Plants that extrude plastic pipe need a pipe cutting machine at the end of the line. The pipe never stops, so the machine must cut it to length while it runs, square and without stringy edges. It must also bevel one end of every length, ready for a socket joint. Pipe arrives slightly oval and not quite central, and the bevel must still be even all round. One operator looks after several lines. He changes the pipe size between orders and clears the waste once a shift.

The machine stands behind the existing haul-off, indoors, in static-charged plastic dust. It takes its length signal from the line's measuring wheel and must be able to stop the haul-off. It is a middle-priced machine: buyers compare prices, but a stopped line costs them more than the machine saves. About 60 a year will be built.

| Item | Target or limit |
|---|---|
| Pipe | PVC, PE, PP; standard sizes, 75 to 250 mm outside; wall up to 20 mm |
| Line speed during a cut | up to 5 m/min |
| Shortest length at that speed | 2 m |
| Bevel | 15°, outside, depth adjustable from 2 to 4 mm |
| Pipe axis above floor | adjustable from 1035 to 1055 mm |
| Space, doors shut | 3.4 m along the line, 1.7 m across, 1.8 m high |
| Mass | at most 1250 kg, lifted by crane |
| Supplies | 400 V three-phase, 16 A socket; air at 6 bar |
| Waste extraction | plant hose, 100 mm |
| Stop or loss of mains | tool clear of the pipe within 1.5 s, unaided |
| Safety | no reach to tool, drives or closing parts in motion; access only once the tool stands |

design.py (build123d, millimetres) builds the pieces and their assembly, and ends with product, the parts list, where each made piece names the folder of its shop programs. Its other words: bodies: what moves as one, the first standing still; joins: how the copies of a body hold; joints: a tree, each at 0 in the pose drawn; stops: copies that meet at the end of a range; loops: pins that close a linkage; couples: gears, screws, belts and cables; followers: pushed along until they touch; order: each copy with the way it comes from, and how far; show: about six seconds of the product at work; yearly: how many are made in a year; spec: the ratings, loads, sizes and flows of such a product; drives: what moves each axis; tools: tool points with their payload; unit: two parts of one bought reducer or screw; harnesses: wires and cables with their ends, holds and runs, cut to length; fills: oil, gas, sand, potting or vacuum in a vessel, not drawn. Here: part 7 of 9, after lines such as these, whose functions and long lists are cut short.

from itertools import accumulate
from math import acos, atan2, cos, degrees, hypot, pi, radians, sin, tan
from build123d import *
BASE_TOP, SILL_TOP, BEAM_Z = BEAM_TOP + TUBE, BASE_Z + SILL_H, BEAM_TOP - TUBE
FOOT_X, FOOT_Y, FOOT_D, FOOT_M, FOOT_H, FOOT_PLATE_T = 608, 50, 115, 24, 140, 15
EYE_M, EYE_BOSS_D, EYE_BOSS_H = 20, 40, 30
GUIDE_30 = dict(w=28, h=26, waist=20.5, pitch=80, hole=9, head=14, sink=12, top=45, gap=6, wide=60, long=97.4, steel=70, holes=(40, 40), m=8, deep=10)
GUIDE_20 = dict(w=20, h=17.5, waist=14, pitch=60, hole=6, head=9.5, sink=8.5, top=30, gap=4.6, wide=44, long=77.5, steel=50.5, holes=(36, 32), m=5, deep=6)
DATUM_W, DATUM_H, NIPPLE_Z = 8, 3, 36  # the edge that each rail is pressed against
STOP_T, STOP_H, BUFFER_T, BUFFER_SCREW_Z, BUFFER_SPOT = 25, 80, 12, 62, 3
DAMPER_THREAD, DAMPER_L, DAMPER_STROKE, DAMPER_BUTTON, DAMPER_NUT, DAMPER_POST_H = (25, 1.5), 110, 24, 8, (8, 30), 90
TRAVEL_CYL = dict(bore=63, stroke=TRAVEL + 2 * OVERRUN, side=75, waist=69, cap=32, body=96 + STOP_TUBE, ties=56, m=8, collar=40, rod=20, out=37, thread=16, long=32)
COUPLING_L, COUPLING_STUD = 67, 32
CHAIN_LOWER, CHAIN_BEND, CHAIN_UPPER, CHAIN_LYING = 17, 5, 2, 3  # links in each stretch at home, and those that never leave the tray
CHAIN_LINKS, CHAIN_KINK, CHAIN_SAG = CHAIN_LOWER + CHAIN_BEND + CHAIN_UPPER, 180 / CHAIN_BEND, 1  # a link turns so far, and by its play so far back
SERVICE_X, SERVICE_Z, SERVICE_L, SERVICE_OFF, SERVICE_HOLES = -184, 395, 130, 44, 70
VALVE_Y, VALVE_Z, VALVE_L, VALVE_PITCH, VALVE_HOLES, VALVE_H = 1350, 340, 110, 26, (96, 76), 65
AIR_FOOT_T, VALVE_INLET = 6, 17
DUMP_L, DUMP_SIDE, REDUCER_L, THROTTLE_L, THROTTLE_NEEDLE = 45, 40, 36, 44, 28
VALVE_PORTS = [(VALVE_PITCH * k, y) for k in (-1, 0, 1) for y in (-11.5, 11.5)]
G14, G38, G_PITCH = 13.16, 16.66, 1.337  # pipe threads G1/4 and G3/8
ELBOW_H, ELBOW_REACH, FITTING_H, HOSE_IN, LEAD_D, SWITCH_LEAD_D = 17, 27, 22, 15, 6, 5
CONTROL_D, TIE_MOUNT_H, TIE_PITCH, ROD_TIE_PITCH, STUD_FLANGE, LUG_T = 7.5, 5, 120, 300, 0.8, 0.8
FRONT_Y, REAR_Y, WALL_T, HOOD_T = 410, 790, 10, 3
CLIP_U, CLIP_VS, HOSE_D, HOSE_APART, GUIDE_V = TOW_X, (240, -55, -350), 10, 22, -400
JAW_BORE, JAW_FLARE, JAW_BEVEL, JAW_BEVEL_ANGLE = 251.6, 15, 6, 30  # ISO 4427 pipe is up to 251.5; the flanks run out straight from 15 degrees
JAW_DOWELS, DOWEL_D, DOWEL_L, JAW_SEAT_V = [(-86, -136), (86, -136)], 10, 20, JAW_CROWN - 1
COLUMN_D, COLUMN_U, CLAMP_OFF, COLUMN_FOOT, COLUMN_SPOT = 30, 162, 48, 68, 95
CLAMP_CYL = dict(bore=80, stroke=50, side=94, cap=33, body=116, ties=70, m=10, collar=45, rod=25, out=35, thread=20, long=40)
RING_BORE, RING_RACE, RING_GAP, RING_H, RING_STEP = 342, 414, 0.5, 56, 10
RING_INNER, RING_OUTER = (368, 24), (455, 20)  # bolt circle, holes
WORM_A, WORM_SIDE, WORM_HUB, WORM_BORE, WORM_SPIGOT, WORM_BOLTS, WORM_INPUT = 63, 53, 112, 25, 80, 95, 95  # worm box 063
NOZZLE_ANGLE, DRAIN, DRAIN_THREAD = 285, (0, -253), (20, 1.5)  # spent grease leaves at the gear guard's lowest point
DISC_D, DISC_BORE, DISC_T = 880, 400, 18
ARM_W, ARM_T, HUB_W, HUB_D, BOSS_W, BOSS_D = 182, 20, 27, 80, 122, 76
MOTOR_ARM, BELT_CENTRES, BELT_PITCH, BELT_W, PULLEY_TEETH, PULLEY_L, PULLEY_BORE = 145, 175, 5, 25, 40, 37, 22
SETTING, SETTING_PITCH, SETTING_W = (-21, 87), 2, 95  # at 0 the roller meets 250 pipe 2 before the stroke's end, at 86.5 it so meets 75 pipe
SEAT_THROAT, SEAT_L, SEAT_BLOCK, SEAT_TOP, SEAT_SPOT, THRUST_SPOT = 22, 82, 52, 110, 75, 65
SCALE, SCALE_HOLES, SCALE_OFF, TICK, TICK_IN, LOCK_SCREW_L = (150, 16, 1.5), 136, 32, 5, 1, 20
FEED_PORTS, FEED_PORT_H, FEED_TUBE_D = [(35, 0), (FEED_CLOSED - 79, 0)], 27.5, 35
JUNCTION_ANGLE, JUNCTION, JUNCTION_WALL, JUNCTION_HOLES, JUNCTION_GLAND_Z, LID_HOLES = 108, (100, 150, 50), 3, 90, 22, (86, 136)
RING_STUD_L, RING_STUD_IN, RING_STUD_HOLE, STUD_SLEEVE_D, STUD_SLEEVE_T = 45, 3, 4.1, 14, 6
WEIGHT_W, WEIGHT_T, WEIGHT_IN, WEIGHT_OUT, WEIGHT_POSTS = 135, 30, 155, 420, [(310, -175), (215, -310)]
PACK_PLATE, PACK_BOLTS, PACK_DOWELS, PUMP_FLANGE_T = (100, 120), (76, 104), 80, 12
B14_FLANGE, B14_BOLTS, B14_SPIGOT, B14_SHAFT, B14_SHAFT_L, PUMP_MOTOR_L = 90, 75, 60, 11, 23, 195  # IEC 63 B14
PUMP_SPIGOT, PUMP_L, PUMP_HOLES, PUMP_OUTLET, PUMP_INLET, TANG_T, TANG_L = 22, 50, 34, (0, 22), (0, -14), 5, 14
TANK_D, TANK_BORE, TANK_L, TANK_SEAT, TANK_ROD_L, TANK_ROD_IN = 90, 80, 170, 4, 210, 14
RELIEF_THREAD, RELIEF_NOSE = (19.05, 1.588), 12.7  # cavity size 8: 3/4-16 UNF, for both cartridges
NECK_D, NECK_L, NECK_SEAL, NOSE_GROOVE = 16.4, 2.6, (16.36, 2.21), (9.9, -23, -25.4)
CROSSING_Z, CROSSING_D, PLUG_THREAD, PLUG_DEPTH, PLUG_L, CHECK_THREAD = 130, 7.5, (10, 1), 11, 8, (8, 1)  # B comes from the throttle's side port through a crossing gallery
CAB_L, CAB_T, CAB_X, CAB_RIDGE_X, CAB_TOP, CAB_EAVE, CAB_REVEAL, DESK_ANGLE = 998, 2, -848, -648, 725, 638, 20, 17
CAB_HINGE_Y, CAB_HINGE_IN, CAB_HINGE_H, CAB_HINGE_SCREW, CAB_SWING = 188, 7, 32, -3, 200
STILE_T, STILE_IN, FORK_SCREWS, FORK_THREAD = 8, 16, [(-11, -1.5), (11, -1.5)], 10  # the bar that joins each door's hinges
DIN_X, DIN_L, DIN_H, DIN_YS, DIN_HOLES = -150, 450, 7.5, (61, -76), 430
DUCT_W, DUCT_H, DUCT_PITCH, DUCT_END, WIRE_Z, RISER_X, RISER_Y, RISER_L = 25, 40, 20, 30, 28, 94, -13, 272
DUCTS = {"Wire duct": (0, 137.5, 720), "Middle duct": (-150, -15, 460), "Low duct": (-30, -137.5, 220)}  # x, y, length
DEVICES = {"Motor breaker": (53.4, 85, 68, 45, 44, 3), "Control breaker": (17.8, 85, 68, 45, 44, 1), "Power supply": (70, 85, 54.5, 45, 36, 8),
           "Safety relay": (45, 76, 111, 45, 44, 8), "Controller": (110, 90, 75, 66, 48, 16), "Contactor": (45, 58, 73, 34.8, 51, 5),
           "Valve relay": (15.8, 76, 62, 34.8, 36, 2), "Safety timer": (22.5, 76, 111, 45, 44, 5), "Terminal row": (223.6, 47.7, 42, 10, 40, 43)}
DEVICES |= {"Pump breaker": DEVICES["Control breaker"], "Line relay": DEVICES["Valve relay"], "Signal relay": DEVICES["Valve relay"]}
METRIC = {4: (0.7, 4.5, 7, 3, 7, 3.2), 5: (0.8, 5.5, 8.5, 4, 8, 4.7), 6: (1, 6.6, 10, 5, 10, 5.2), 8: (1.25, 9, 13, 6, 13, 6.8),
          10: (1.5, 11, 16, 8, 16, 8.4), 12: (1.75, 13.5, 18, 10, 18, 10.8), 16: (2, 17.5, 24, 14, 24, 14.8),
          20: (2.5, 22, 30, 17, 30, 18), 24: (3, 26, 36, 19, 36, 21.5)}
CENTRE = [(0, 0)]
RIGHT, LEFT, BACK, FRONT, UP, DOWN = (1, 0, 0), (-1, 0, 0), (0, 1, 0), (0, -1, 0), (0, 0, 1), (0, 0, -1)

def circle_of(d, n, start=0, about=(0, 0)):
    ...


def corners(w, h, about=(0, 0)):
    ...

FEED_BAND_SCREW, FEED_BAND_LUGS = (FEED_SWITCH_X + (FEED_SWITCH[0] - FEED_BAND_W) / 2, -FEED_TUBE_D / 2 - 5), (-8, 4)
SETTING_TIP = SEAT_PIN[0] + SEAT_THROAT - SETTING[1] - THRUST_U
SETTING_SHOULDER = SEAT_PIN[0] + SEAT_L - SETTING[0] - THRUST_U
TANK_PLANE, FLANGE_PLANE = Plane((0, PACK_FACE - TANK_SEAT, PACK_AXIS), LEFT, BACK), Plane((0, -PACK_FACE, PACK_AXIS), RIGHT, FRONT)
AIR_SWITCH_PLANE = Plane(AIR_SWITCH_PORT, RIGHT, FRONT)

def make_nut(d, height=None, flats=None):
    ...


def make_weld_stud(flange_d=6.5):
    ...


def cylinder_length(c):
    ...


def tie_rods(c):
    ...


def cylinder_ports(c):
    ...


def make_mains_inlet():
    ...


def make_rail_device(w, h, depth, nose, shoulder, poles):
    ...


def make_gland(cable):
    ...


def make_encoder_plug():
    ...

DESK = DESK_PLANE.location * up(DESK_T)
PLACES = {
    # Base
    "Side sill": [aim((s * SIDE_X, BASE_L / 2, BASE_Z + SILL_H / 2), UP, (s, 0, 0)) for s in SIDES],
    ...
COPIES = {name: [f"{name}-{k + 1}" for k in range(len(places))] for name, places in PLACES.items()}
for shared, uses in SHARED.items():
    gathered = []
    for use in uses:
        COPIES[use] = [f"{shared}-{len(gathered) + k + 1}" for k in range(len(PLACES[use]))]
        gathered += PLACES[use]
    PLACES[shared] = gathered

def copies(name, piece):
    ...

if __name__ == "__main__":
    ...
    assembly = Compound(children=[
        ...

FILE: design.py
        *copies("Motor breaker", make_rail_device(*DEVICES["Motor breaker"])),  # Motor breaker
        *copies("Control breaker", make_rail_device(*DEVICES["Control breaker"])),  # Control breaker
        *copies("Pump breaker", make_rail_device(*DEVICES["Pump breaker"])),  # Pump breaker
        *copies("Power supply", make_rail_device(*DEVICES["Power supply"])),  # Power supply
        *copies("Safety relay", make_rail_device(*DEVICES["Safety relay"])),  # Safety relay
        *copies("Controller", make_rail_device(*DEVICES["Controller"])),  # Controller
        *copies("Contactor", make_rail_device(*DEVICES["Contactor"])),  # Contactor
        *copies("Valve relay", make_rail_device(*DEVICES["Valve relay"])),  # Valve relay
        *copies("Line relay", make_rail_device(*DEVICES["Line relay"])),  # Line relay
        *copies("Signal relay", make_rail_device(*DEVICES["Signal relay"])),  # Signal relay
        *copies("Safety timer", make_rail_device(*DEVICES["Safety timer"])),  # Safety timer
        *copies("Terminal row", make_rail_device(*DEVICES["Terminal row"])),  # Terminal row
        *copies("Lead gland", make_gland(LEAD_D)),  # Lead gland
        *copies("Power gland", make_gland(HOSE_D)),  # Power gland
        *copies("Control gland", make_gland(CONTROL_D)),  # Control gland
        *copies("Mains inlet", make_mains_inlet()),  # Mains inlet
        *copies("Earth stud", make_weld_stud(11)),  # Earth stud
        *copies("Earth nut", make_nut(5)),  # Earth nut
        *copies("Desk earth stud", make_weld_stud(11)),  # Desk earth stud
        *copies("Encoder plug", make_encoder_plug()),  # Encoder plug
    ])


# ======== The product
def every(*names):
    """The copies of these pieces; a copy's own name stands for itself."""
    return [copy for name in names for copy in COPIES.get(name, [name])]


def one(name, k=1):
    """The k-th copy that serves under this name."""
    return every(name)[k - 1]


def half(k, *names):
    """The first (0) or second (1) half of the copies of each piece."""
    return [copy for name in names for n in [len(every(name)) // 2] for copy in every(name)[k * n:(k + 1) * n]]


def place_of(copy):
    name, number = copy.rsplit("-", 1)
    return PLACES[name][int(number) - 1]


def point(frame, x=0, y=0, z=0):
    return [round(c, 3) + 0 for c in (frame * Pos(x, y, z)).position]


def heading(frame, way=UP):
    return [round(c, 6) + 0 for c in (frame * Pos(*way)).position - frame.position]


def thread(d, z0, z1, at=CENTRE, on=Plane.XY, pitch=None, male=False):
    return [{"male": male, "d": d, "pitch": pitch or METRIC[d][0], "from": point(on.location, *p, z0), "to": point(on.location, *p, z1)} for p in at]


def block_threads(g):
    return thread(g["m"], g["top"], g["top"] - g["deep"], corners(*g["holes"]))


def cap_threads(c, k):
    middle = cylinder_ports(c)[k]
    port = thread(G38, -c["side"] / 2, 10 - c["side"] / 2, [(0, middle)], Plane.XZ, G_PITCH)
    return port + thread(c["m"], middle + c["cap"] / 2, middle - c["cap"] / 2, tie_rods(c))


def tie_threads(c):
    return thread(c["m"], -40, -18, male=True) + thread(c["m"], 40 - cylinder_length(c), 18 - cylinder_length(c), male=True)


def rod_thread(c):
    return thread(c["thread"], c["out"], c["out"] + c["long"], pitch=1.5, male=True)


def made(folder, material, finish, threads=None):
    return {"folder": folder, "material": material, "finish": finish} | ({"threads": threads} if threads else {})


def bought(name, material, finish, grams, threads=None):
    return {"bought": name, "material": material, "finish": finish, "grams": grams} | ({"threads": threads} if threads else {})


def standard(name, finish):
    return {"bought": name, "finish": finish}


def bought_duct(length):
    return bought(f"slotted wire duct {DUCT_W} x {DUCT_H}, {length} long", "PVC", GREY, round(0.137 * length))


def bought_cover(length):
    return bought(f"duct cover {DUCT_W}, {length} long", "PVC", GREY, round(0.053 * length))


def joined(how, names, *others):
    """Each copy of names to the nearest copy of the others."""
    nearest = lambda copy: min(every(*others), key=lambda other: (place_of(other).position - place_of(copy).position).length)
    return [[copy, nearest(copy), how] for copy in every(*names)]


def joint(name, kind, on, moves, frame, way=UP, **more):
    return {"name": name, "type": kind, "on": on, "moves": moves, "at": point(frame), "axis": heading(frame, way), **more}


def first(*names):
    return {"put": every(*names)}


def put(way, travel, *names, **more):
    return {"put": every(*names), "from": list(way), "travel": travel, **more}


def led(path, *names):
    return {"put": every(*names), "path": [list(move) for move in path]}


def fit(travel, *names, way=UP):
    """Steps that bring the pieces in one after another, each copy along a way in its own frame."""
    steps = []
    for name in names:
        ways = {}
        for copy in every(name) if isinstance(name, str) else name:
            ways.setdefault(tuple(heading(place_of(copy), way)), []).append(copy)
        steps += [put(along, travel, *copies) for along, copies in ways.items()]
    return steps


def from_below(name, *moves):
    """Steps that bring a piece through the cabinet's door to the desk's underside; the moves that seat it are in its own frame."""
    steps = []
    for copy in every(name):
        path = [Vector(heading(place_of(copy), move)) for move in moves]
        free = sum(path, place_of(copy).position)
        middle = Vector(DESK.position.X, min(max(free.Y, 70), CAB_L - 70), min(free.Z, CAB_EAVE))
        steps.append(led([*path, middle - free, (0, 0, BASE_TOP - 40 - middle.Z), (-400, 0, 0)], copy))
    return steps


def group(name, *steps):
    return {"group": name, "steps": list(steps)}


STEEL, SHEET, SHAFT, STAINLESS, ALLOY = "mild steel S235", "steel DC01", "steel C45", "stainless steel 304", "aluminium 6061-T6"
CREAM, RED, BLACK, BLUE, GREY = "#e2e0d9 paint", "#9c2f1c paint", "black paint", "blue paint", "#d4d4d6 plastic"
ZINC, BLACKENED, ANODISED = "zinc steel", "blackened steel", "black anodised aluminium"
GUIDE_30_NAME, GUIDE_20_NAME = "profile rail 30, 1720 long, with two square blocks", "profile rail 20, 190 long, with a square block"
TRAVEL_CYL_NAME, CLAMP_CYL_NAME = "tie-rod air cylinder 63 x 1210, cushioned, with a 60 stop tube", "tie-rod air cylinder 80 x 50, cushioned"
FEED_CYL_NAME, CHAIN_NAME = "hydraulic cylinder 25/16 x 40, eyes 16, stainless tube, magnet piston, 230 V reed switch on a band", "drag chain 26 x 57 inside, R 75, travel 1288"
SLEWING_NAME = "slewing ring 414 race, outside teeth m5 z99, 46 kN m"
GEARBOX_NAME = "hollow-shaft worm gearbox, centres 63, 30:1, 160 N m"
ORBIT_MOTOR_NAME = "three-phase flange motor, frame 90S B5, 1.1 kW, 1420 rpm, 400 V"
SAW_MOTOR_NAME = "permanent-magnet motor, flange 130, 2.2 kW, 3000 rpm, 400 V"
PUMP_MOTOR_NAME = "single-phase flange motor, frame 63 B14, 0.18 kW, 1370 rpm, 230 V"
PUMP_NAME, FEED_VALVE_NAME = "gear pump group 0, 0.45 cm3, tang shaft with lip seal, 170 bar", "directional valve NG6, 4/2 spring return, orifice 1.0 in A, solenoid 230 V 25 W with plug"
BRUSH_NAME = "carbon brush 6 x 10 in a sprung cartridge holder, 10 A"
HINGE_NAME, CORNER_HINGE_NAME = "die-cast butt hinge 40 x 44", "die-cast corner hinge 32"
HANDLE_NAME, LOCK_NAME = "bar handle, holes 96 apart", "swing handle with cam, cut-out 24 x 84"
TOUCH_NAME, LAMP_NAME = "operator panel 214 x 158 with 7 inch touch screen, 24 V", "pilot lamp 22 mm, white, 24 V"
SELECTOR_NAME, START_NAME = "selector switch 22 mm, two positions", "mushroom push button 22 mm, momentary"
STOP_NAME, ISOLATOR_NAME = "emergency stop 22 mm, latching, with shroud", "rotary isolator handle, padlockable"
BEZEL_THREAD, CARRIER_THREAD = thread(22, 0, -16, pitch=1.5, male=True), thread(22, 0, 14, pitch=1.5)
ELBOW = bought("push-in elbow G3/8, 10 hose", "acetal (POM)", "black plastic", 32, thread(G38, 0, -8, pitch=G_PITCH, male=True))
ELBOW_RING = bought(ELBOW["bought"], "acetal (POM)", "#2846b4 plastic", 1)
SENSOR = bought("inductive sensor M18, flush, 5 mm, PNP, 24 V", "brass", "nickel", 55, thread(18, 0, -80, pitch=1, male=True))
SENSOR_NUT = bought("sensor nut M18x1", "brass", "nickel", 8, thread(18, 0, 4, pitch=1))
SADDLE, GRIP = bought("twin saddle clip 2 x 10", "steel", ZINC, 8), bought("strain-relief block for eight lines", "PA6", "black plastic", 16)
STUD = bought("flanged weld stud M5, 12 long", STEEL, "copper", 2, thread(5, 1, 12, male=True))
EARTH_STUD = dict(STUD, bought="earthing weld stud M5, 12 long, with a contact flange 11")
GLAND = bought("cable gland M20x1.5", "PA6", "black plastic", 10, thread(20, 0, -10, pitch=1.5, male=True))
GLAND_NUT = bought("gland nut M20x1.5", "PA6", "black plastic", 2, thread(20, 0, 5, pitch=1.5))
REDUCED_GLAND = dict(GLAND, bought="cable gland M20x1.5 with reducing seal")
TIE_MOUNT = bought("adhesive tie mount 25 x 25", "PA6", "white plastic", 1.5)
DUMP_NAME, BOLT_NAME = "lockable 3/2 hand valve G3/8, 10 bar", "weld-on barrel bolt 50 x 26, bolt 6, with friction spring"
JUNCTION_NAME = "junction box 100 x 150 x 50, drilled, 400 V"
GUARD_LOCK_NAME = "guard-locking tongue switch, locked by spring and released by solenoid, 1400 N, 2 NC for door and bolt, 24 V"
DAMPER_NAME = "self-compensating shock absorber M25x1.5, stroke 25, 130 J, for 400 to 2000 kg"
METER_OUT_NAME = "one-way flow control elbow G3/8, meter-out, 10 hose"
NIPPLE_THREAD, PORT_THREAD = thread(6, -5.5, 0, male=True), thread(G14, 0, -12, pitch=G_PITCH, male=True)
CARTRIDGE_THREAD = thread(RELIEF_THREAD[0], -NECK_L, -13, pitch=RELIEF_THREAD[1], male=True)

PIECES = {
    # Base
    "Side sill": made("side_sill", STEEL, CREAM),
    "End sill": made("end_sill", STEEL, CREAM),
    "Cross member": made("cross_member", STEEL, CREAM),
    "Post": made("post", STEEL, CREAM),
    "Beam post": made("beam_post", STEEL, CREAM),
    "Rail beam": made("rail_beam", STEEL, CREAM),
    "End beam": made("end_beam", STEEL, CREAM),
    "Top beam": made("top_beam", STEEL, CREAM),
    "Beam cap": made("beam_cap", STEEL, CREAM),
    "Sill cap": made("sill_cap", STEEL, CREAM),
    "Foot boss": made("foot_boss", STEEL, CREAM),
    "Foot plate": made("foot_plate", STEEL, CREAM, thread(FOOT_M, 0, FOOT_PLATE_T)),
    "Foot": bought("levelling foot M24, 115 base", "steel", "chrome", 1500, thread(FOOT_M, 68, FOOT_H, male=True)),
    "Foot nut": standard("ISO4035 M24", ZINC),
    "Eye boss": made("eye_boss", STEEL, CREAM),
    "Rail strip": made("rail_strip", STEEL, CREAM),
    "Corner pad": made("corner_pad", STEEL, CREAM),
    "Lifting eye": bought("eye bolt DIN 580 M20", "steel", CREAM, 419, thread(EYE_M, 0, -30, male=True)),
    "Side panel": made("side_panel", SHEET, CREAM),
    "Middle panel": made("middle_panel", SHEET, CREAM),

    "End panel": made("end_panel", SHEET, CREAM),
    # Travel
    "End stop": made("end_stop", STEEL, CREAM),
    "Buffer": made("buffer", "cast polyurethane", "#b3261e plastic"),
    "Buffer washer": standard("ISO7089 M6", ZINC),
    "Button screw M6x16": standard("ISO7380 M6x16", BLACKENED),
    "Damper post": made("damper_post", STEEL, CREAM, thread(DAMPER_THREAD[0], 0, -STOP_T, [(0, BUFFER_SCREW_Z)], pitch=DAMPER_THREAD[1])),
    "Shock absorber": bought(DAMPER_NAME, "steel", BLACKENED, 240, thread(DAMPER_THREAD[0], -DAMPER_BUTTON - 2, -DAMPER_BUTTON - DAMPER_L, pitch=DAMPER_THREAD[1], male=True)),
    "Shock absorber rod": bought(DAMPER_NAME, "steel", "chrome", 65),
    "Damper nut": bought("thin nut M25x1.5", "steel", BLACKENED, 18, thread(DAMPER_THREAD[0], 0, DAMPER_NUT[0], pitch=DAMPER_THREAD[1])),
    "Guide rail": bought(GUIDE_30_NAME, "steel", "steel", 7700),
    "Guide block": bought(GUIDE_30_NAME, "steel", "steel", 880,
                          block_threads(GUIDE_30) + thread(6, GUIDE_30["long"] / 2, GUIDE_30["long"] / 2 - 8, [(0, NIPPLE_Z)], Plane.YZ)),
    "Block nipple": bought("grease nipple M6, DIN 71412 C, 90 degrees", ZINC, ZINC, 8.3, NIPPLE_THREAD),
    "Cap screw M8x25": standard("ISO4762 M8x25", BLACKENED),
    "Cylinder bracket": made("cylinder_bracket", STEEL, CREAM),
    "Cylinder rest": made("cylinder_rest", STEEL, CREAM),
    "Travel cylinder head": bought(TRAVEL_CYL_NAME, "aluminium", BLACK, 430, cap_threads(TRAVEL_CYL, 0)),
    "Travel cylinder cap": bought(TRAVEL_CYL_NAME, "aluminium", BLACK, 380, cap_threads(TRAVEL_CYL, 1)),
    "Travel cylinder barrel": bought(TRAVEL_CYL_NAME, "aluminium", "aluminium", 2190),
    "Travel cylinder tie": bought(TRAVEL_CYL_NAME, "steel", "steel", 510, tie_threads(TRAVEL_CYL)),
    "Travel cylinder rod": bought(TRAVEL_CYL_NAME, "steel", "chrome", 3700, rod_thread(TRAVEL_CYL)),
    "Travel cylinder screw": standard("ISO4762 M8x30", BLACKENED),
    "Travel elbow": dict(ELBOW, bought=METER_OUT_NAME, grams=60),
    "Travel elbow ring": dict(ELBOW_RING, bought=METER_OUT_NAME),
    "Floating coupling": bought("floating rod coupling M16x1.5", "steel", ZINC, 520, thread(16, 0, -COUPLING_STUD, pitch=1.5, male=True) + thread(16, COUPLING_L, COUPLING_L - 24, pitch=1.5)),
    "Coupling nut": standard("ISO4035 M16x1.5", ZINC),
    "Chain tray": made("chain_tray", SHEET, CREAM),
    "Fixed chain end": bought(CHAIN_NAME, "PA6-GF30", "black plastic", 65),
    "Chain link": bought(CHAIN_NAME, "PA6-GF30", "black plastic", 44),
    "Towed chain end": bought(CHAIN_NAME, "PA6-GF30", "black plastic", 65),
    "Chain pin": bought(CHAIN_NAME, "PA6", "#e0a818 plastic", 1),
    "Button screw M6x12": standard("ISO7380 M6x12", BLACKENED),
    "Locking nut M6": standard("ISO7040 M6", ZINC),
    "Fixed grip": GRIP,
    "Grip screw": standard("ISO4762 M5x40", BLACKENED),
    "Plain nut": standard("ISO4032 M5", ZINC),
    "Moving grip": GRIP,
    "Sensor bracket": made("sensor_bracket", STEEL, CREAM),
    "Proximity sensor": SENSOR,
    "Sensor nut": SENSOR_NUT,
    "Tie mount": TIE_MOUNT,
    "Saddle clip": SADDLE,
    # Air
    "Air plate": made("air_plate", STEEL, CREAM),
    "Valve plate": made("valve_plate", STEEL, CREAM),
    "Service unit": bought("filter-regulator with gauge and lubricator G3/8, 10 bar", "aluminium", "black plastic", 760, thread(G38, SERVICE_L / 2, SERVICE_L / 2 - 12, [(0, SERVICE_OFF)], Plane.YZ, G_PITCH) + thread(G38, -SERVICE_L / 2, 12 - SERVICE_L / 2, [(0, SERVICE_OFF)], Plane.YZ, G_PITCH)),
    "Dump valve": bought(DUMP_NAME, "aluminium", "aluminium", 170, thread(G38, 0, -10, pitch=G_PITCH, male=True) + thread(G38, DUMP_L, DUMP_L - 10, pitch=G_PITCH)),
    "Dump knob": bought(DUMP_NAME, "PA6", "red plastic", 20),
    "Valve bank": bought("manifold with double-solenoid valves G1/4, two bistable 5/2 and one 5/3 with exhaust centre, one input, 24 V 3 W", "aluminium", "aluminium", 1460,
                         thread(G14, VALVE_H, VALVE_H - 10, VALVE_PORTS, pitch=G_PITCH) + thread(G14, 0, -12, on=AIR_SWITCH_PLANE, pitch=G_PITCH)
                         + thread(G38, -VALVE_L / 2, 12 - VALVE_L / 2, [(0, VALVE_INLET)], Plane.YZ, G_PITCH)),
    "Assist regulator": bought("inline air regulator with return check, plug-in stem 10, push-in outlet 10, 0.5 to 7 bar", "aluminium", "black plastic", 65),
    "Pressure switch": bought("air pressure switch G1/4, 1 to 10 bar, M12 socket, 24 V", "brass", "nickel", 80, thread(G14, 0, -10, pitch=G_PITCH, male=True)),
    "Supply fitting": bought("push-in fitting G3/8, 12 hose", "brass", "nickel", 38, thread(G38, 0, -8, pitch=G_PITCH, male=True)),
    "Valve fitting": bought("push-in fitting G1/4, 10 hose", "brass", "nickel", 26, thread(G14, 0, -8, pitch=G_PITCH, male=True)),
    "Return throttle": bought("straight one-way flow control G1/4, meter-in, push-in 10", "brass", "nickel", 55, thread(G14, 0, -8, pitch=G_PITCH, male=True)),
    "Air coupler": bought("push-in union, 12 hose", "acetal (POM)", "black plastic", 16),
    "Clip stud": STUD,
    "P-clip": bought("steel loop clip for a 12 hose", "steel", ZINC, 7),
    # Carriage and housing
    "Deck": made("deck", STEEL, CREAM),
    "Cap screw M8x20": standard("ISO4762 M8x20", BLACKENED),
    "Cheek": made("cheek", STEEL, CREAM),
    "Face angle": made("face_angle", STEEL, CREAM),
    "Face block": made("face_block", STEEL, CREAM),
    "Sensor flag": standard("ISO4017 M12x16", BLACKENED),
    "Tow arm": made("tow_arm", STEEL, CREAM),
    "Tow lug": made("tow_lug", STEEL, CREAM),
    "Cap screw M10x25": standard("ISO4762 M10x25", BLACKENED),
    "Tray runner": made("tray_runner", ALLOY, "aluminium"),
    "Runner screw": standard("ISO10642 M5x25", BLACKENED),
    "Chip tray": made("chip_tray", STAINLESS, "stainless steel"),
    "Rear wall": made("rear_wall", STEEL, CREAM),
    "Dust spigot": made("dust_spigot", STEEL, CREAM),
    "Tie bar": made("tie_bar", SHAFT, BLACKENED),
    "Rear screw": standard("ISO10642 M8x30", BLACKENED),
    "Face plate": made("face_plate", STEEL, CREAM),
    "Face screw": standard("ISO10642 M6x25", BLACKENED),
    "Hood": made("hood", SHEET, CREAM),
    "Housing lug": made("housing_lug", STEEL, CREAM),
    "Eye block": made("eye_block", STEEL, CREAM),
    "Eye plug": standard("ISO4026 M12x16", ZINC),
    "Door frame": made("door_frame", SHEET, CREAM),
    "Door seal": made("door_seal", "foam", "grey rubber"),
    "Hinge post": made("hinge_post", STEEL, CREAM),
    "Door stop": made("door_stop", STEEL, CREAM),
    "Door switch": bought(GUARD_LOCK_NAME, "PA6-GF30", "red plastic", 260),
    "Locking bolt": bought(GUARD_LOCK_NAME, "steel", "steel", 50),
    "Switch screw": standard("ISO4762 M4x45", BLACKENED),
    "Fixed leaf": bought(HINGE_NAME, "zinc", BLACK, 30),
    "Fixed leaf screw": standard("ISO10642 M4x16", ZINC),
    "Door leaf": bought(HINGE_NAME, "zinc", BLACK, 27),
    "Door leaf screw": standard("ISO10642 M4x12", ZINC),
    "Head door": made("head_door", SHEET, CREAM),
    "Hinge strip": made("hinge_strip", STEEL, CREAM),
    "Window": made("window", "PC", "clear"),
    "Button screw M4x16": standard("ISO7380 M4x16", ZINC),
    "Window nut": standard("ISO10511 M4", ZINC),
    "Handle post": bought(HANDLE_NAME, "zinc", BLACK, 35, thread(5, 0, 12)),
    "Handle bar": bought(HANDLE_NAME, "aluminium", "aluminium", 40),
    "Door tongue": bought("interlock tongue, holes 96 apart", STAINLESS, "stainless steel", 50),
    "Button screw M5x16": standard("ISO7380 M5x16", BLACKENED),
    "Hose guide": bought("nylon bundle clip 38 x 24", "PA6", "black plastic", 6),
    "Clip screw": standard("ISO7380 M5x10", ZINC),
    "Sensor box": bought("passive distributor with two M12 sockets, 24 V", "PA6", "black plastic", 70),
    "Sensor box screw": standard("ISO4762 M4x25", BLACKENED),
    # Chip chamber
    "Chamber liner": made("chamber_liner", SHEET, RED),
    "Nut ring": made("nut_ring", STEEL, RED),
    "Chamber rim": made("chamber_rim", SHEET, RED),
    "Chip chute": made("chip_chute", SHEET, CREAM),
    "Suction duct": made("suction_duct", SHEET, RED),
    "Chamber screw": standard("ISO4762 M12x20", BLACKENED),
    "Sunk screw M5x16": standard("ISO10642 M5x16", BLACKENED),
    "Ring guard": made("ring_guard", SHEET, RED),
    "Rim felt": bought("soft felt strip 12 x 12, 2.8 m long", "felt", "grey rubber", 80),
    "Gear guard": made("gear_guard", SHEET, RED),
    "Gear felt": bought("soft felt strip 12 x 12, 1.7 m long", "felt", "grey rubber", 50),
    # Clamps
    "Lower jaw": made("lower_jaw", "aluminium A356", "cast aluminium"),
    "Jaw boss": made("jaw_boss", STEEL, CREAM),
    "Dowel": standard("ISO2338 10x20", "steel"),
    "Jaw screw": standard("ISO4762 M12x90", BLACKENED),
    "Column": made("column", SHAFT, "chrome"),
    "Cap screw M12x50": standard("ISO4762 M12x50", BLACKENED),
    "Upper jaw": made("upper_jaw", "aluminium A356", "cast aluminium", thread(CLAMP_CYL["thread"], -JAW_SEAT_V, -JAW_BORE / 2, [(0, CLAMP_OFF)], Plane.XZ, 1.5)),
    "Jaw bush": bought("wrapped dry bush 30 x 34 x 30", "steel", "bronze", 45),
    "Bridge": made("bridge", STEEL, CREAM),
    "Bridge washer": bought("spring lock washer M12, DIN 127 B, 12.2 x 21.1 x 2.5", "steel", BLACKENED, 4),
    "Bridge screw": standard("ISO4762 M12x40", BLACKENED),
    "Clamp cylinder head": bought(CLAMP_CYL_NAME, "aluminium", BLACK, 700, cap_threads(CLAMP_CYL, 0)),
    "Clamp cylinder cap": bought(CLAMP_CYL_NAME, "aluminium", BLACK, 650, cap_threads(CLAMP_CYL, 1)),
    "Clamp cylinder barrel": bought(CLAMP_CYL_NAME, "aluminium", "aluminium", 105),
    "Clamp cylinder tie": bought(CLAMP_CYL_NAME, "steel", ZINC, 75, tie_threads(CLAMP_CYL)),
    "Clamp cylinder rod": bought(CLAMP_CYL_NAME, "steel", "chrome", 1050, rod_thread(CLAMP_CYL)),
    "Clamp rod nut": standard("ISO4035 M20x1.5", ZINC),
    "Clamp cylinder screw": standard("ISO4762 M10x35", BLACKENED),
    "Clamp elbow": ELBOW,
    "Clamp elbow ring": ELBOW_RING,
    "Insert shelf": made("insert_shelf", STEEL, CREAM),
    "Insert 225": made("insert_225", "aluminium A356", "aluminium"),
    "Insert 200": made("insert_200", "aluminium A356", "aluminium"),
    "Insert 180": made("insert_180", "aluminium A356", "aluminium"),
    "Insert 160": made("insert_160", "aluminium A356", "aluminium"),
    "Insert 140": made("insert_140", "aluminium A356", "aluminium"),
    "Insert 125": made("insert_125", "aluminium A356", "aluminium"),
    "Insert 110": made("insert_110", "aluminium A356", "aluminium"),
    "Insert 90": made("insert_90", "aluminium A356", "aluminium"),
    "Insert 75": made("insert_75", "aluminium A356", "aluminium"),
    # Orbit drive
    "Mounting plate": made("mounting_plate", STEEL, RED),
    "Pinion guard": made("pinion_guard", "phenolic laminate", "brown plastic"),
    "Ring nipple": bought("grease nipple M6, DIN 71412 A, straight", ZINC, ZINC, 3.1, NIPPLE_THREAD),
    "Grease nozzle": bought("grease nozzle M6, 9 long", "brass", "brass", 5, NIPPLE_THREAD),
    "Grease cup": bought("waste grease cup M20x1.5, 60 cm3", "PA6", "white plastic", 30, thread(DRAIN_THREAD[0], 0, -12, pitch=DRAIN_THREAD[1], male=True)),
    "Mounting screw": standard("ISO4762 M10x30", BLACKENED),
    "Slewing inner ring": bought(SLEWING_NAME, "steel", BLACKENED, 15274),
    "Slewing outer ring": bought(SLEWING_NAME, "steel", BLACKENED, 20383, thread(12, RING_H, RING_H - 20, circle_of(*RING_OUTER))),
    "Slewing screw": standard("ISO4762 M12x65", BLACKENED),
    "Pinion": made("pinion", "alloy steel 42CrMo4", BLACKENED),
    "Pinion shaft": made("pinion_shaft", SHAFT, "steel"),
    "Pinion key": bought("parallel key DIN 6885 A 8 x 7 x 28", "steel", "steel", 12),
    "Gearbox key": bought("parallel key DIN 6885 A 8 x 7 x 80", "steel", "steel", 34),
    "End washer": made("end_washer", SHAFT, BLACKENED),
    "End screw": standard("ISO10642 M8x20", BLACKENED),
    "Pinion bearing inner": bought("BEARING 6206 2RS", "steel", "steel", 70),
    "Pinion bearing outer": bought("BEARING 6206 2RS", "steel", "steel", 130),
    "Pinion housing": made("pinion_housing", STEEL, BLACKENED),
    "Pinion housing screw": standard("ISO4017 M8x30", BLACKENED),
    "Gearbox case": bought(GEARBOX_NAME, "aluminium", BLUE, 3720, thread(8, WORM_SIDE, WORM_SIDE - 14, circle_of(WORM_BOLTS, 4, 45))),
    "Gearbox output": bought(GEARBOX_NAME, "steel", "steel", 1700),
    "Gearbox worm": bought(GEARBOX_NAME, "steel", "steel", 744),
    "Gearbox bolt": standard("ISO4017 M8x25", BLACKENED),
    "Orbit motor case": bought(ORBIT_MOTOR_NAME, "aluminium", BLUE, 9200),
    "Orbit motor shaft": bought(ORBIT_MOTOR_NAME, "steel", "steel", 3300),
    "Orbit motor bolt": standard("ISO4017 M10x35", BLACKENED),
    "Orbit motor nut": standard("ISO7040 M10", ZINC),
    "Brush block": made("brush_block", "phenolic laminate", "brown plastic"),
    "Wide washer": bought("wide washer 6.4 x 18 x 1.6", "steel", ZINC, 2.8),
    "Brush block screw": standard("ISO4762 M6x20", BLACKENED),
    "Brush holder": bought(BRUSH_NAME, "brass", "black plastic", 45),
    "Brush": bought(BRUSH_NAME, "graphite", "graphite", 4),
    "Brush set screw": standard("ISO4026 M4x8", BLACKENED),
    "Head earth stud": bought("brass threaded rod M5, 20 long", "brass", "brass", 3, thread(5, 1 - WALL_T, 11, male=True)),
    "Brush cover": made("brush_cover", SHEET, CREAM),
    "Button screw M5x10": standard("ISO7380 M5x10", BLACKENED),
    "Gland nut": GLAND_NUT,
    # Rotor
    "Disc": made("disc", STEEL, BLACK, thread(12, 0, -DISC_T, WEIGHT_POSTS)),
    "Disc screw": standard("ISO10642 M12x35", BLACKENED),
    "Dust sleeve": made("dust_sleeve", SHEET, BLACK),
    "Sleeve flange": made("sleeve_flange", SHEET, BLACK),
    "Button screw M4x12": standard("ISO7380 M4x12", BLACKENED),
    "Ring carrier": made("ring_carrier", "phenolic laminate", "brown plastic"),
    "Slip ring U": made("slip_ring_u", "brass C260", "brass"),
    "Slip ring V": made("slip_ring_v", "brass C260", "brass"),
    "Slip ring W": made("slip_ring_w", "brass C260", "brass"),
    "Slip ring pump": made("slip_ring_pump", "brass C260", "brass"),
    "Slip ring valve": made("slip_ring_valve", "brass C260", "brass"),
    "Slip ring signal": made("slip_ring_signal", "brass C260", "brass"),
    "Slip ring neutral": made("slip_ring_neutral", "brass C260", "brass"),
    "Slip ring earth": made("slip_ring_earth", "brass C260", "brass"),
    "Ring stud": bought("brass threaded rod M4, 45 long", "brass", "brass", 4.5, thread(4, 0, RING_STUD_IN - RING_STUD_L, male=True)),
    "Stud sleeve": made("stud_sleeve", "PTFE", "white plastic"),
    "Earth sleeve": made("earth_sleeve", "brass C360", "brass"),
    "Stud nut": standard("ISO4032 M4", "brass"),
    "Pivot foot": made("pivot_foot", SHAFT, BLACKENED),
    "Pivot foot screw": standard("ISO10642 M10x30", BLACKENED),
    "Pivot pin": made("pivot_pin", "alloy steel 42CrMo4", "steel"),
    "Thrust washer": made("thrust_washer", "phosphor bronze", "bronze"),
    "Pivot cap": made("pivot_cap", SHAFT, BLACKENED),
    "Pivot cap screw": standard("ISO4762 M12x30", BLACKENED),
    "Arm plate": made("arm_plate", STEEL, RED),
    "Arm hub": made("arm_hub", STEEL, RED),
    "Pivot bush": bought("wrapped dry bush 50 x 55 x 40", "steel", "bronze", 125),
    "Tail lever": made("tail_lever", STEEL, RED),
    "Spindle housing": made("spindle_housing", STEEL, RED),
    "Spindle bearing outer": bought("BEARING 6205 2RS C3", "steel", "steel", 85),
    "Spindle bearing inner": bought("BEARING 6205 2RS C3", "steel", "steel", 45),
    "Bearing spacer": made("bearing_spacer", SHAFT, "steel"),
    "Bearing cover": made("bearing_cover", SHAFT, BLACKENED),
    "Roller sleeve": made("roller_sleeve", SHAFT, BLACKENED),
    "Roller set screw": standard("ISO4026 M8x10", BLACKENED),
    "Roller bearing inner": bought("sealed ball bearing 61818 2RS, 90 x 115 x 13", "steel", "steel", 100),
    "Roller bearing outer": bought("sealed ball bearing 61818 2RS, 90 x 115 x 13", "steel", "steel", 180),
    "Copy roller": made("copy_roller", SHAFT, BLACKENED),
    "Chip hood plate": made("chip_hood_plate", SHEET, RED),
    "Chip hood rim": made("chip_hood_rim", SHEET, RED),
    "Chip hood screw": standard("ISO7380 M4x6", BLACKENED),
    "Spindle": made("spindle", "alloy steel 42CrMo4", "steel"),
    "Blade key": bought("parallel key DIN 6885 A 8 x 7 x 25", "steel", "steel", 10),
    "Chamfer cutter": bought("chamfer cutter 136 x 20, 15 degrees, bore 30 with keyway 8", "steel", "steel", 1650),
    "Saw blade": bought("carbide-tipped saw blade 180 x 2.5, 48 teeth, bore 30 with keyway 8", "steel", "steel", 450),
    "Blade flange": made("blade_flange", SHAFT, BLACKENED),
    "Blade nut": standard("ISO4032 M24x1.5", BLACKENED),
    "Pulley key": bought("parallel key DIN 6885 A 6 x 6 x 25", "steel", "steel", 7),
    "Spindle pulley": bought("timing pulley HTD 5M, 40 teeth, for belt 25, bore 22, plain", "aluminium", "aluminium", 215),
    "Pulley": bought("timing pulley HTD 5M, 40 teeth, for belt 25, bore 22, two flanges", "aluminium", "aluminium", 230),
    "Belt": bought("timing belt HTD 5M, 25 wide, endless, 550 long", "rubber", "black rubber", 52),
    "Saw motor case": bought(SAW_MOTOR_NAME, "aluminium", BLACK, 6900),
    "Saw motor shaft": bought(SAW_MOTOR_NAME, "steel", "steel", 2100, thread(8, ARM_T + PULLEY_L - 2, ARM_T + PULLEY_L - 22)),
    "Saw motor washer": standard("ISO7089 M8", ZINC),
    "Saw motor screw": standard("ISO4762 M8x45", BLACKENED),
    "Saw motor nut": standard("ISO7040 M8", ZINC),
    "Pulley spacer": made("pulley_spacer", SHAFT, BLACKENED),
    "Jack lug": made("jack_lug", STEEL, RED),
    "Jack screw": standard("ISO4017 M8x35", BLACKENED),
    "Jack nut": standard("ISO4032 M8", ZINC),
    "Belt guard": made("belt_guard", SHEET, RED),
    "Guard end": made("guard_end", SHEET, RED),
    "Setting rail": bought(GUIDE_20_NAME, "steel", "steel", 420),
    "Setting rail screw": standard("ISO4762 M5x20", BLACKENED),
    "Setting block": bought(GUIDE_20_NAME, "steel", "steel", 300, block_threads(GUIDE_20)),
    "Cylinder seat": made("cylinder_seat", SHAFT, BLACKENED, thread(16, SEAT_L, SEAT_THROAT, [(0, SETTING_W)], Plane.YZ)),
    "Seat screw": standard("ISO4762 M5x50", BLACKENED),
    "Setting screw": made("setting_screw", SHAFT, BLACKENED, thread(16, SETTING_SHOULDER, SETTING_TIP, male=True)),
    "Stop washer": bought("large washer ISO 7093 M8", "steel", ZINC, 6),
    "Stop washer screw": standard("ISO7380 M8x12", BLACKENED),
    "Setting washer": standard("ISO7089 M16", ZINC),
    "Setting nut": standard("ISO7040 M16", ZINC),
    "Thrust block": made("thrust_block", SHAFT, BLACKENED),
    "Thrust block screw": standard("ISO4762 M10x80", BLACKENED),
    "Setting lock": bought("knurled thumb screw DIN 464 M8 x 20, brass tip", "steel", BLACKENED, 58, thread(8, 0, -LOCK_SCREW_L, male=True)),
    "Setting scale": made("setting_scale", STAINLESS, "stainless steel"),
    "Button screw M4x8": standard("ISO7380 M4x8", ZINC),
    "Feed cylinder barrel": bought(FEED_CYL_NAME, "steel", BLACK, 750, thread(G14, -FEED_PORT_H, 12 - FEED_PORT_H, FEED_PORTS, Plane.XZ, G_PITCH)),
    "Feed cylinder rod": bought(FEED_CYL_NAME, "steel", "chrome", 380),
    "Feed switch": bought(FEED_CYL_NAME, "PA6", "black plastic", 15, thread(4, -1, FEED_BAND_LUGS[0], [FEED_BAND_SCREW])),
    "Feed pin": made("feed_pin", SHAFT, "steel"),
    "Feed pin clip": standard("DIN6799 12", BLACKENED),
    "Feed fitting": bought("crimped hose end G1/4, straight", "steel", ZINC, 32, thread(G14, 0, -8, pitch=G_PITCH, male=True)),
    "Junction box": bought(JUNCTION_NAME, "PC", "black plastic", 130, thread(4, JUNCTION[2], JUNCTION[2] - 12, corners(*LID_HOLES))),
    "Junction lid": bought("flat lid 100 x 150", "PC", "black plastic", 54),
    "Switch gland": REDUCED_GLAND,
    "Rim clip": bought("twin saddle clip 2 x 7.5", "steel", ZINC, 7),
    "Lead clip": bought("steel loop clip for a 5 lead", "steel", ZINC, 4),
    "Weight post": made("weight_post", SHAFT, BLACKENED, thread(12, 0, 1 - DISC_T, male=True)),
    "Counterweight": made("counterweight", STEEL, RED),
    # Feed pack
    "Pack foot": made("pack_foot", STEEL, BLACK),
    "Manifold": made("manifold", ALLOY, ANODISED, thread(6, TANK_SEAT, TANK_SEAT - 15, corners(*PACK_BOLTS), TANK_PLANE)),
    "Manifold screw": standard("ISO10642 M8x25", BLACKENED),
    "Pump flange": made("pump_flange", ALLOY, ANODISED),
    "Flange dowel": standard("ISO2338 5x20", "steel"),
    "Cap screw M6x25": standard("ISO4762 M6x25", BLACKENED),
    "Pump motor case": bought(PUMP_MOTOR_NAME, "aluminium", BLACK, 3200, thread(5, 0, -12, circle_of(B14_BOLTS, 4, 45))),
    "Pump motor shaft": bought(PUMP_MOTOR_NAME, "steel", "steel", 1200),
    "Pump motor screw": standard("ISO10642 M5x20", BLACKENED),
    "Pump coupling": made("pump_coupling", SHAFT, BLACKENED),
    "Coupling set screw": standard("ISO4026 M4x4", BLACKENED),
    "Gear pump case": bought(PUMP_NAME, "aluminium", "aluminium", 370, thread(G38, PUMP_L, PUMP_L - 12, [PUMP_INLET], pitch=G_PITCH)),
    "Gear pump shaft": bought(PUMP_NAME, "steel", "steel", 35),
    "Gear pump screw": standard("ISO4762 M5x60", BLACKENED),
    "Strainer": bought("suction strainer G3/8, 90 micron", "PA6", "white plastic", 25, thread(G38, 0, -10, pitch=G_PITCH, male=True)),
    "Tank gasket": made("tank_gasket", "rubber NBR", "black rubber"),
    "Tank tube": made("tank_tube", ALLOY, ANODISED),
    "Tank diaphragm": made("tank_diaphragm", "rubber NBR", "black rubber"),
    "Tank cover": made("tank_cover", ALLOY, ANODISED),
    "Tank rod": standard("ROD M6x210", ZINC),
    "Port seal": standard("ORING 9.25x1.78", "black rubber") | {"material": "rubber NBR"},
    "Spigot seal": standard("ORING 22x1.5", "black rubber") | {"material": "rubber NBR"},
    "Check valve": bought("compact pilot-operated check module for B, ISO 4401 size 03, 20 L/min", "steel", BLACKENED, 900),
    "Feed valve body": bought(FEED_VALVE_NAME, "cast iron", BLACK, 950),
    "Feed valve spool": bought(FEED_VALVE_NAME, "steel", "steel", 16),
    "Feed valve coil": bought(FEED_VALVE_NAME, "steel", "black plastic", 520),
    "Feed valve screw": standard("ISO4762 M5x90", BLACKENED),
    "Relief valve": bought("direct-acting relief cartridge 3/4-16 UNF, 5 to 50 bar", "steel", ZINC, 160, CARTRIDGE_THREAD),
    "Feed throttle": bought("pressure-compensated fine flow cartridge 3/4-16 UNF with reverse check, 0.05 to 0.6 l/min, 210 bar", "steel", ZINC, 150, CARTRIDGE_THREAD),
    "Neck seal": standard("ORING 16.36x2.21", "black rubber") | {"material": "rubber NBR"},
    "Filler plug": bought("screw plug DIN 908 G1/4 with seal", "steel", ZINC, 17, PORT_THREAD),
    "Accumulator": bought("diaphragm accumulator 40 cm3, G1/4, nitrogen at 15 bar, 250 bar", "steel", BLACK, 900, PORT_THREAD),
    "Pump check": bought("screw-in check valve M8x1, 250 bar", "steel", "steel", 2, thread(CHECK_THREAD[0], 0, -5.5, pitch=CHECK_THREAD[1], male=True)),
    "Gallery plug": bought("sealing plug DIN 906 M10x1, precoated", "steel", ZINC, 4, thread(PLUG_THREAD[0], 0, -PLUG_L, pitch=PLUG_THREAD[1], male=True)),
    "Oil gauge": bought("back-entry pressure gauge 40 with snubber, 0 to 60 bar, G1/4", "brass", BLACK, 110, PORT_THREAD),
    "Pack elbow": bought("crimped swivel hose end G1/4, 90 degrees", "steel", ZINC, 65, thread(G14, 0, -8, pitch=G_PITCH, male=True)),
    # Cabinet
    "Cabinet back": made("cabinet_back", SHEET, CREAM),
    "Cabinet floor": made("cabinet_floor", SHEET, CREAM),
    "Cabinet end": made("cabinet_end", SHEET, CREAM),
    "Cabinet side": made("cabinet_side", SHEET, CREAM),
    "Cabinet front": made("cabinet_front", SHEET, CREAM),
    "Front stiffener": made("front_stiffener", STEEL, CREAM),
    "Cabinet top": made("cabinet_top", SHEET, CREAM),
    "Cabinet seal": made("cabinet_seal", "foam", "black rubber"),
    "Upright seal": made("upright_seal", "foam", "black rubber"),
    "Desk plate": made("desk_plate", STAINLESS, "polished stainless steel"),
    "Desk screw": standard("ISO7380 M6x10", ZINC),
    "Desk nut": standard("ISO4032 M6", ZINC),
    "Corner hinge foot": bought(CORNER_HINGE_NAME, "zinc", BLACK, 32, thread(5, CAB_HINGE_IN - CAB_REVEAL, -4, [(CAB_HINGE_SCREW, 0)])),
    "Corner hinge fork": bought(CORNER_HINGE_NAME, "zinc", BLACK, 56, thread(4, -STILE_IN, FORK_THREAD - STILE_IN, FORK_SCREWS, Plane.YZ)),
    "Door stile": made("door_stile", STEEL, CREAM),
    "Wide door": made("wide_door", SHEET, CREAM),
    "Narrow door": made("narrow_door", SHEET, CREAM),
    "Meeting seal": made("meeting_seal", "foam", "black rubber"),
    "Bolt guide": bought(BOLT_NAME, STEEL, CREAM, 52),
    "Shoot bolt": bought(BOLT_NAME, "steel", "stainless steel", 20),
    "Lock body": bought(LOCK_NAME, "zinc", BLACK, 140),
    "Lock handle": bought(LOCK_NAME, "zinc", BLACK, 85),
    "Lock clip": bought("retaining clip for a swing handle 24 x 84", "steel", ZINC, 30),
    "Filter fan": bought("filter fan 148.5, cut-out 124, 230 V 19 W", "ABS", GREY, 1000),
    "Outlet filter": bought("outlet filter 148.5, cut-out 124", "ABS", GREY, 200),
    "Touch panel": bought(TOUCH_NAME, "ABS", "#6a6568 plastic", 694),
    "Touch screen": bought(TOUCH_NAME, "glass", "#c4c8d0 plastic", 53),
    "Touch panel clip": bought("mounting clip for a touch panel", "PA6", "black plastic", 2.4),
    "Selector bezel": bought(SELECTOR_NAME, "zinc", "chrome", 20, BEZEL_THREAD),
    "Selector knob": bought(SELECTOR_NAME, "PA6", "black plastic", 6),
    "Start bezel": bought(START_NAME, "zinc", "chrome", 20, BEZEL_THREAD),
    "Start button": bought(START_NAME, "PA6", "#1f9e78 plastic", 12),
    "Stop shroud": bought(STOP_NAME, "PA6", "#f2c018 plastic", 45, BEZEL_THREAD),
    "Stop button": bought(STOP_NAME, "PA6", "#d8262b plastic", 12),
    "Lamp bezel": bought(LAMP_NAME, "PA6", "black plastic", 10, BEZEL_THREAD),
    "Lamp lens": bought(LAMP_NAME, "PC", "white plastic", 4),
    "Contact block": bought("contact carrier for a 22 mm device, with its blocks", "PA6", GREY, 30, CARRIER_THREAD),
    "Isolator bezel": bought(ISOLATOR_NAME, "PA6", GREY, 35, BEZEL_THREAD),
    "Isolator knob": bought(ISOLATOR_NAME, "PA6", "#d8262b plastic", 45),
    "Isolator block": bought("main switch 3-pole 25 A 400 V, for a 22 mm hole", "PA6", GREY, 150, CARRIER_THREAD),
    "Gear spacer": made("gear_spacer", STEEL, CREAM),
    "Gear plate": made("gear_plate", "galvanised steel DX51D", ZINC),
    "Gear plate screw": standard("ISO7380 M8x16", ZINC),
    "DIN rail": bought(f"DIN rail 35 x 7.5, {DIN_L} long", "steel", ZINC, 157),
    "Wire duct": bought_duct(DUCTS["Wire duct"][2]),
    "Middle duct": bought_duct(DUCTS["Middle duct"][2]),
    "Low duct": bought_duct(DUCTS["Low duct"][2]),
    "Riser duct": bought_duct(RISER_L),
    "Wire duct cover": bought_cover(DUCTS["Wire duct"][2] - 4),
    "Middle duct cover": bought_cover(DUCTS["Middle duct"][2] - 4),
    "Low duct cover": bought_cover(DUCTS["Low duct"][2] - 4),
    "Riser duct cover": bought_cover(RISER_L - 4),
    "Saw inverter": bought("book-size frequency inverter 2.2 kW 400 V", "ABS", "black plastic", 1400),
    "Orbit inverter": bought("book-size frequency inverter 1.5 kW 400 V", "ABS", "black plastic", 1400),
    "Inverter stand": made("inverter_stand", "galvanised steel DX51D", ZINC),
    "Motor breaker": bought("circuit breaker 3-pole C10, for DIN rail", "PA6", "white plastic", 345),
    "Control breaker": bought("circuit breaker 1-pole C4, for DIN rail", "PA6", "white plastic", 115),
    "Pump breaker": bought("motor-protecting circuit breaker 1-pole K1.6, trips at 1.05 to 1.2 times, for DIN rail", "PA6", "white plastic", 115),
    "Power supply": bought("power supply 230 V to 24 V 4 A, current-limited, for DIN rail", "PA6", GREY, 270),
    "Safety relay": bought("safety relay 24 V, for DIN rail", "PA6", "yellow plastic", 190),
    "Controller": bought("PLC 24 V, 14 inputs, 10 outputs, for DIN rail", "PA6", "dark grey plastic", 415),
    "Contactor": bought("miniature contactor 3-pole 12 A, coil 24 V DC, for DIN rail", "PA6", GREY, 290),
    "Valve relay": bought("coupling relay 250 V 6 A, coil 24 V DC, for DIN rail", "PA6", GREY, 60),
    "Line relay": bought("force-guided coupling relay 250 V 6 A, coil 24 V DC, for DIN rail", "PA6", GREY, 60),
    "Signal relay": bought("coupling relay 250 V 6 A, coil 230 V AC, for DIN rail", "PA6", GREY, 60),
    "Safety timer": bought("safety timer relay, on-delay 30 s, 24 V, for DIN rail", "PA6", "yellow plastic", 150),
    "Terminal row": bought("row of 43 terminals 2.5 mm2 with plug-in bridges, for DIN rail", "PA6", GREY, 345),
    "Lead gland": REDUCED_GLAND,
    "Power gland": GLAND,
    "Control gland": REDUCED_GLAND,
    "Mains inlet": bought("mains inlet IEC 60309, 5-pole, 16 A 400 V, flange 75", "PA6", "red plastic", 150),
    "Earth stud": EARTH_STUD,
    "Earth nut": standard("ISO4032 M5", ZINC),
    "Desk earth stud": dict(EARTH_STUD, bought="stainless " + EARTH_STUD["bought"], material=STAINLESS, finish="stainless steel"),
    "Encoder plug": bought("circular plug 16 mm, 6 pins", "zinc", BLACK, 22),
}

LIFTING_LINKS = range(CHAIN_LYING, CHAIN_LINKS)
SETTLING_LINKS = (CHAIN_LYING, CHAIN_LINKS - CHAIN_UPPER)
BODIES = {
    "base": every("Side sill"),
    "carriage": every("Guide block", "Travel cylinder rod", "Floating coupling", "Coupling nut", "Moving grip", "Moving grip screw", "Deck",
                      "Deck screw", "Cheek", "Travel flag", "Tow arm", "Tow lug", "Tow screw", "Tray runner", "Runner screw", "Chip tray",
                      "Tray screw", "Rear wall", "Wall screw", "Dust spigot", "Tie bar", "Rear screw", "Face plate", "Face screw", "Hood",
                      "Door stop", "Door switch", "Switch screw", "Fixed leaf", "Fixed leaf screw", "Hose clip", "Hose guide", "Clip screw",
                      "Rear clip", "Sensor box", "Sensor box screw", "Wall gland", "Wall tie mount", "Block nipple",
                      "Lower jaw", "Jaw boss", "Jaw screw", "Column", "Column screw", "Bridge", "Bridge screw",
                      "Clamp cylinder head", "Clamp cylinder cap", "Clamp cylinder barrel", "Clamp cylinder tie", "Clamp cylinder screw",
                      "Clamp elbow", "Clamp elbow ring", "Mounting plate", "Mounting screw", "Slewing inner ring", "Slewing screw",
                      "Pinion bearing outer", "Pinion housing", "Pinion housing screw", "Gearbox case", "Gearbox bolt", "Orbit motor case",
                      "Orbit motor bolt", "Orbit motor nut", "Orbit sensor", "Orbit sensor nut", "Brush block", "Brush block washer", "Brush block screw", "Brush holder",
                      "Brush", "Brush cover", "Brush cover screw", "Brush gland", "Pump gland", "Brush gland nut", "Brush set screw",
                      "Head earth stud", "Head earth nut", "Jaw dowel", "Pinion guard", "Ring nipple", "Bridge washer", "Face angle", "Face block",
                      "Chamber liner", "Nut ring", "Chamber rim", "Chip chute", "Suction duct", "Chamber screw", "Liner screw", "Ring guard", "Rim felt", "Gear guard", "Grease nozzle",
                      "Pinion guard washer", "Pinion guard screw", "Gear felt", "Grease cup", "Housing lug", "Cheek dowel", "Eye block", "Eye plug",
                      "Cover earth stud", one("Lid earth nut", 2), "Door frame", "Door seal", "Hinge post", "Towed chain end", "Chain tow screw") + every("Chain pin")[-2:],
    **{f"link {k + 1}": [f"Chain link-{k + 1}", *every("Chain pin")[2 * k:2 * k + 2]] for k in LIFTING_LINKS},
    "head door": every("Door leaf", "Door leaf screw", "Head door", "Window", "Window screw", "Window nut", "Handle post", "Handle bar",
                       "Door tongue", "Handle screw", "Hinge strip"),
    "front jaw": half(0, "Upper jaw", "Jaw bush", "Clamp cylinder rod", "Clamp rod nut"),
    "rear jaw": half(1, "Upper jaw", "Jaw bush", "Clamp cylinder rod", "Clamp rod nut"),
    "rotor": every("Slewing outer ring", "Disc", "Disc screw", "Orbit flag", "Dust sleeve", "Sleeve flange", "Sleeve screw", "Ring carrier", "Carrier screw",
                   "Slip ring U", "Slip ring V", "Slip ring W", "Slip ring pump", "Slip ring valve", "Slip ring signal", "Slip ring neutral", "Slip ring earth",
                   "Pivot foot", "Pivot foot screw", "Pivot pin", "Thrust washer", "Pivot cap", "Pivot cap screw", "Setting rail",
                   "Setting rail screw", "Thrust block", "Thrust block screw", "Power pack screw", "Pack elbow", "Disc clip",
                   "Junction box", "Disc clip screw", "Weight post", "Counterweight", "Counterweight screw", "Ring stud", "Stud sleeve",
                   "Earth sleeve", "Ring stud nut", "Ring lug nut", "Setting scale", "Scale screw", "Junction lid", "Lid screw", "Saw gland",
                   "Pack gland", "Box gland nut", "Rim clip", "Pack foot", "Manifold", "Manifold screw", "Pump flange", "Flange dowel", "Pump flange screw",
                   "Pump motor case", "Pump motor screw", "Gear pump case", "Gear pump screw", "Strainer", "Tank gasket", "Tank tube", "Tank diaphragm",
                   "Tank cover", "Tank rod", "Tank nut", "Port seal", "Check valve", "Feed valve body", "Feed valve coil", "Feed valve screw",
                   "Relief valve", "Feed throttle", "Neck seal", "Nose seal", "Filler plug", "Oil gauge", "Accumulator", "Pump check", "Gallery plug", "Spigot seal",
                   "Switch gland", "Lead clip"),
    "pump": every("Pump motor shaft", "Pump coupling", "Coupling set screw", "Gear pump shaft"),
    "spool": every("Feed valve spool"),
    "setting lock": every("Setting lock"),
    "pinion": every("Pinion", "Pinion shaft", "Pinion key", "Gearbox key", "Pinion washer", "Pinion screw", "Pinion bearing inner", "Gearbox output"),
    "worm": every("Gearbox worm", "Orbit motor shaft"),

    "arm": every("Arm plate", "Arm hub", "Pivot bush", "Tail lever", "Spindle housing", "Spindle bearing outer", "Bearing cover",
                 "Bearing cover screw", "Belt", "Saw motor case", "Saw motor washer", "Saw motor screw", "Saw motor nut", "Jack lug", "Jack screw", "Jack nut",
                 "Belt guard", "Guard end", "Belt guard screw", "Chip hood plate", "Chip hood rim", "Chip hood screw",
                 "Roller sleeve", "Roller set screw", "Roller bearing inner") + half(1, "Feed pin", "Feed pin clip"),
    "copy roller": every("Copy roller", "Roller bearing outer"),
    "spindle": every("Spindle bearing inner", "Bearing spacer", "Spindle", "Blade key", "Chamfer cutter", "Saw blade", "Blade flange", "Blade nut",
                     "Pulley key", "Spindle pulley") + half(0, "Pulley washer", "Pulley screw"),
    "saw motor": every("Saw motor shaft", "Pulley spacer", "Pulley") + half(1, "Pulley washer", "Pulley screw"),
    "seat": every("Setting block", "Cylinder seat", "Seat screw") + half(0, "Feed pin", "Feed pin clip"),
    "setting screw": every("Setting screw", "Stop washer", "Stop washer screw", "Setting washer", "Setting nut"),
    "feed barrel": every("Feed cylinder barrel", "Feed fitting", "Feed switch", "Band screw"),
    "feed rod": every("Feed cylinder rod"),
    "wide door": every("Wide door", "Lock body", "Lock clip", "Filter fan", "Door tie mount", "Earth stud-5", "Earth nut-5")
                 + half(0, "Corner hinge fork", "Door stile", "Stile screw"),
    "narrow door": every("Narrow door", "Meeting seal", "Bolt guide", "Earth stud-6", "Earth nut-6") + half(1, "Corner hinge fork", "Door stile", "Stile screw"),
    "shoot bolt": every("Shoot bolt"),
    "damper rod": every("Shock absorber rod"),
    "locking bolt": every("Locking bolt"),
    "dump knob": every("Dump knob"),
    "lock handle": every("Lock handle"),
    "selector": every("Selector knob"),
    "start button": every("Start button"),
    "stop button": every("Stop button"),
    "isolator": every("Isolator knob"),
}

DUCT_NAMES = [*DUCTS, "Riser duct"]
SLIP_RINGS = [name for name in PLACES if name.startswith("Slip ring")]

# Every screw of carriage, clamps, drives and rotor goes in with medium-strength thread locker, which is not listed
JOINS = [
    *joined("weld", ["Post", "Sill cap", "Foot boss", "Foot plate", "Side panel", "Middle panel", "Cabinet back"], "Side sill"),
    *[[tube, sill, "weld"] for tube in every("End sill", "Cross member") for sill in every("Side sill")],
    *joined("weld", ["Post", "Beam cap", "Side panel", "Middle panel", "Cabinet back"], "Top beam"),
    *joined("weld", ["Post-1", "Post-2", "Post-5", "Post-6", "Eye boss", "Corner pad", "End panel", "Air plate", "Cylinder rest"], "End beam"),
    *[[beam, end, "weld"] for beam in every("Rail beam", "Rail strip") for end in every("End beam")],
    *joined("weld", ["End panel"], "End sill"),
    *joined("weld", ["Beam post"], "Cross member"),
    *joined("weld", ["Beam post", "Rail strip", "Cylinder bracket", "Chain tray", "Sensor bracket", "Valve plate"], "Rail beam"),
    *joined("weld", ["End stop", "Damper post"], "Rail strip"),
    *[["Insert shelf-1", tube, "weld"] for tube in ("Side sill-1", "Cross member-2")],
    *[[stud, tube, "weld"] for stud, tube in zip(every("Clip stud"), ("End sill-1", "Side sill-1", "Cross member-1"))],
    *[[mount, on, "glue"] for mount, on in zip(every("Hose tie mount"), 2 * ["End sill-1"] + 4 * ["Side sill-1"])],
    *joined("weld", ["Cabinet floor", "Cabinet side"], "Side sill-1"),
    *joined("weld", ["Cabinet top", "Cabinet side"], "Top beam-1"),
    *joined("weld", ["Cabinet end"], "Post-1"),
    *[[sheet, side, "weld"] for sheet in every("Cabinet floor", "Cabinet front", "Cabinet top") for side in every("Cabinet end", "Cabinet side")],
    *joined("weld", ["Cabinet floor", "Cabinet top"], "Cabinet front"),
    *joined("weld", ["Gear spacer"], "Cabinet back"),
    *joined("weld", ["Door stile"], "Wide door", "Narrow door"),
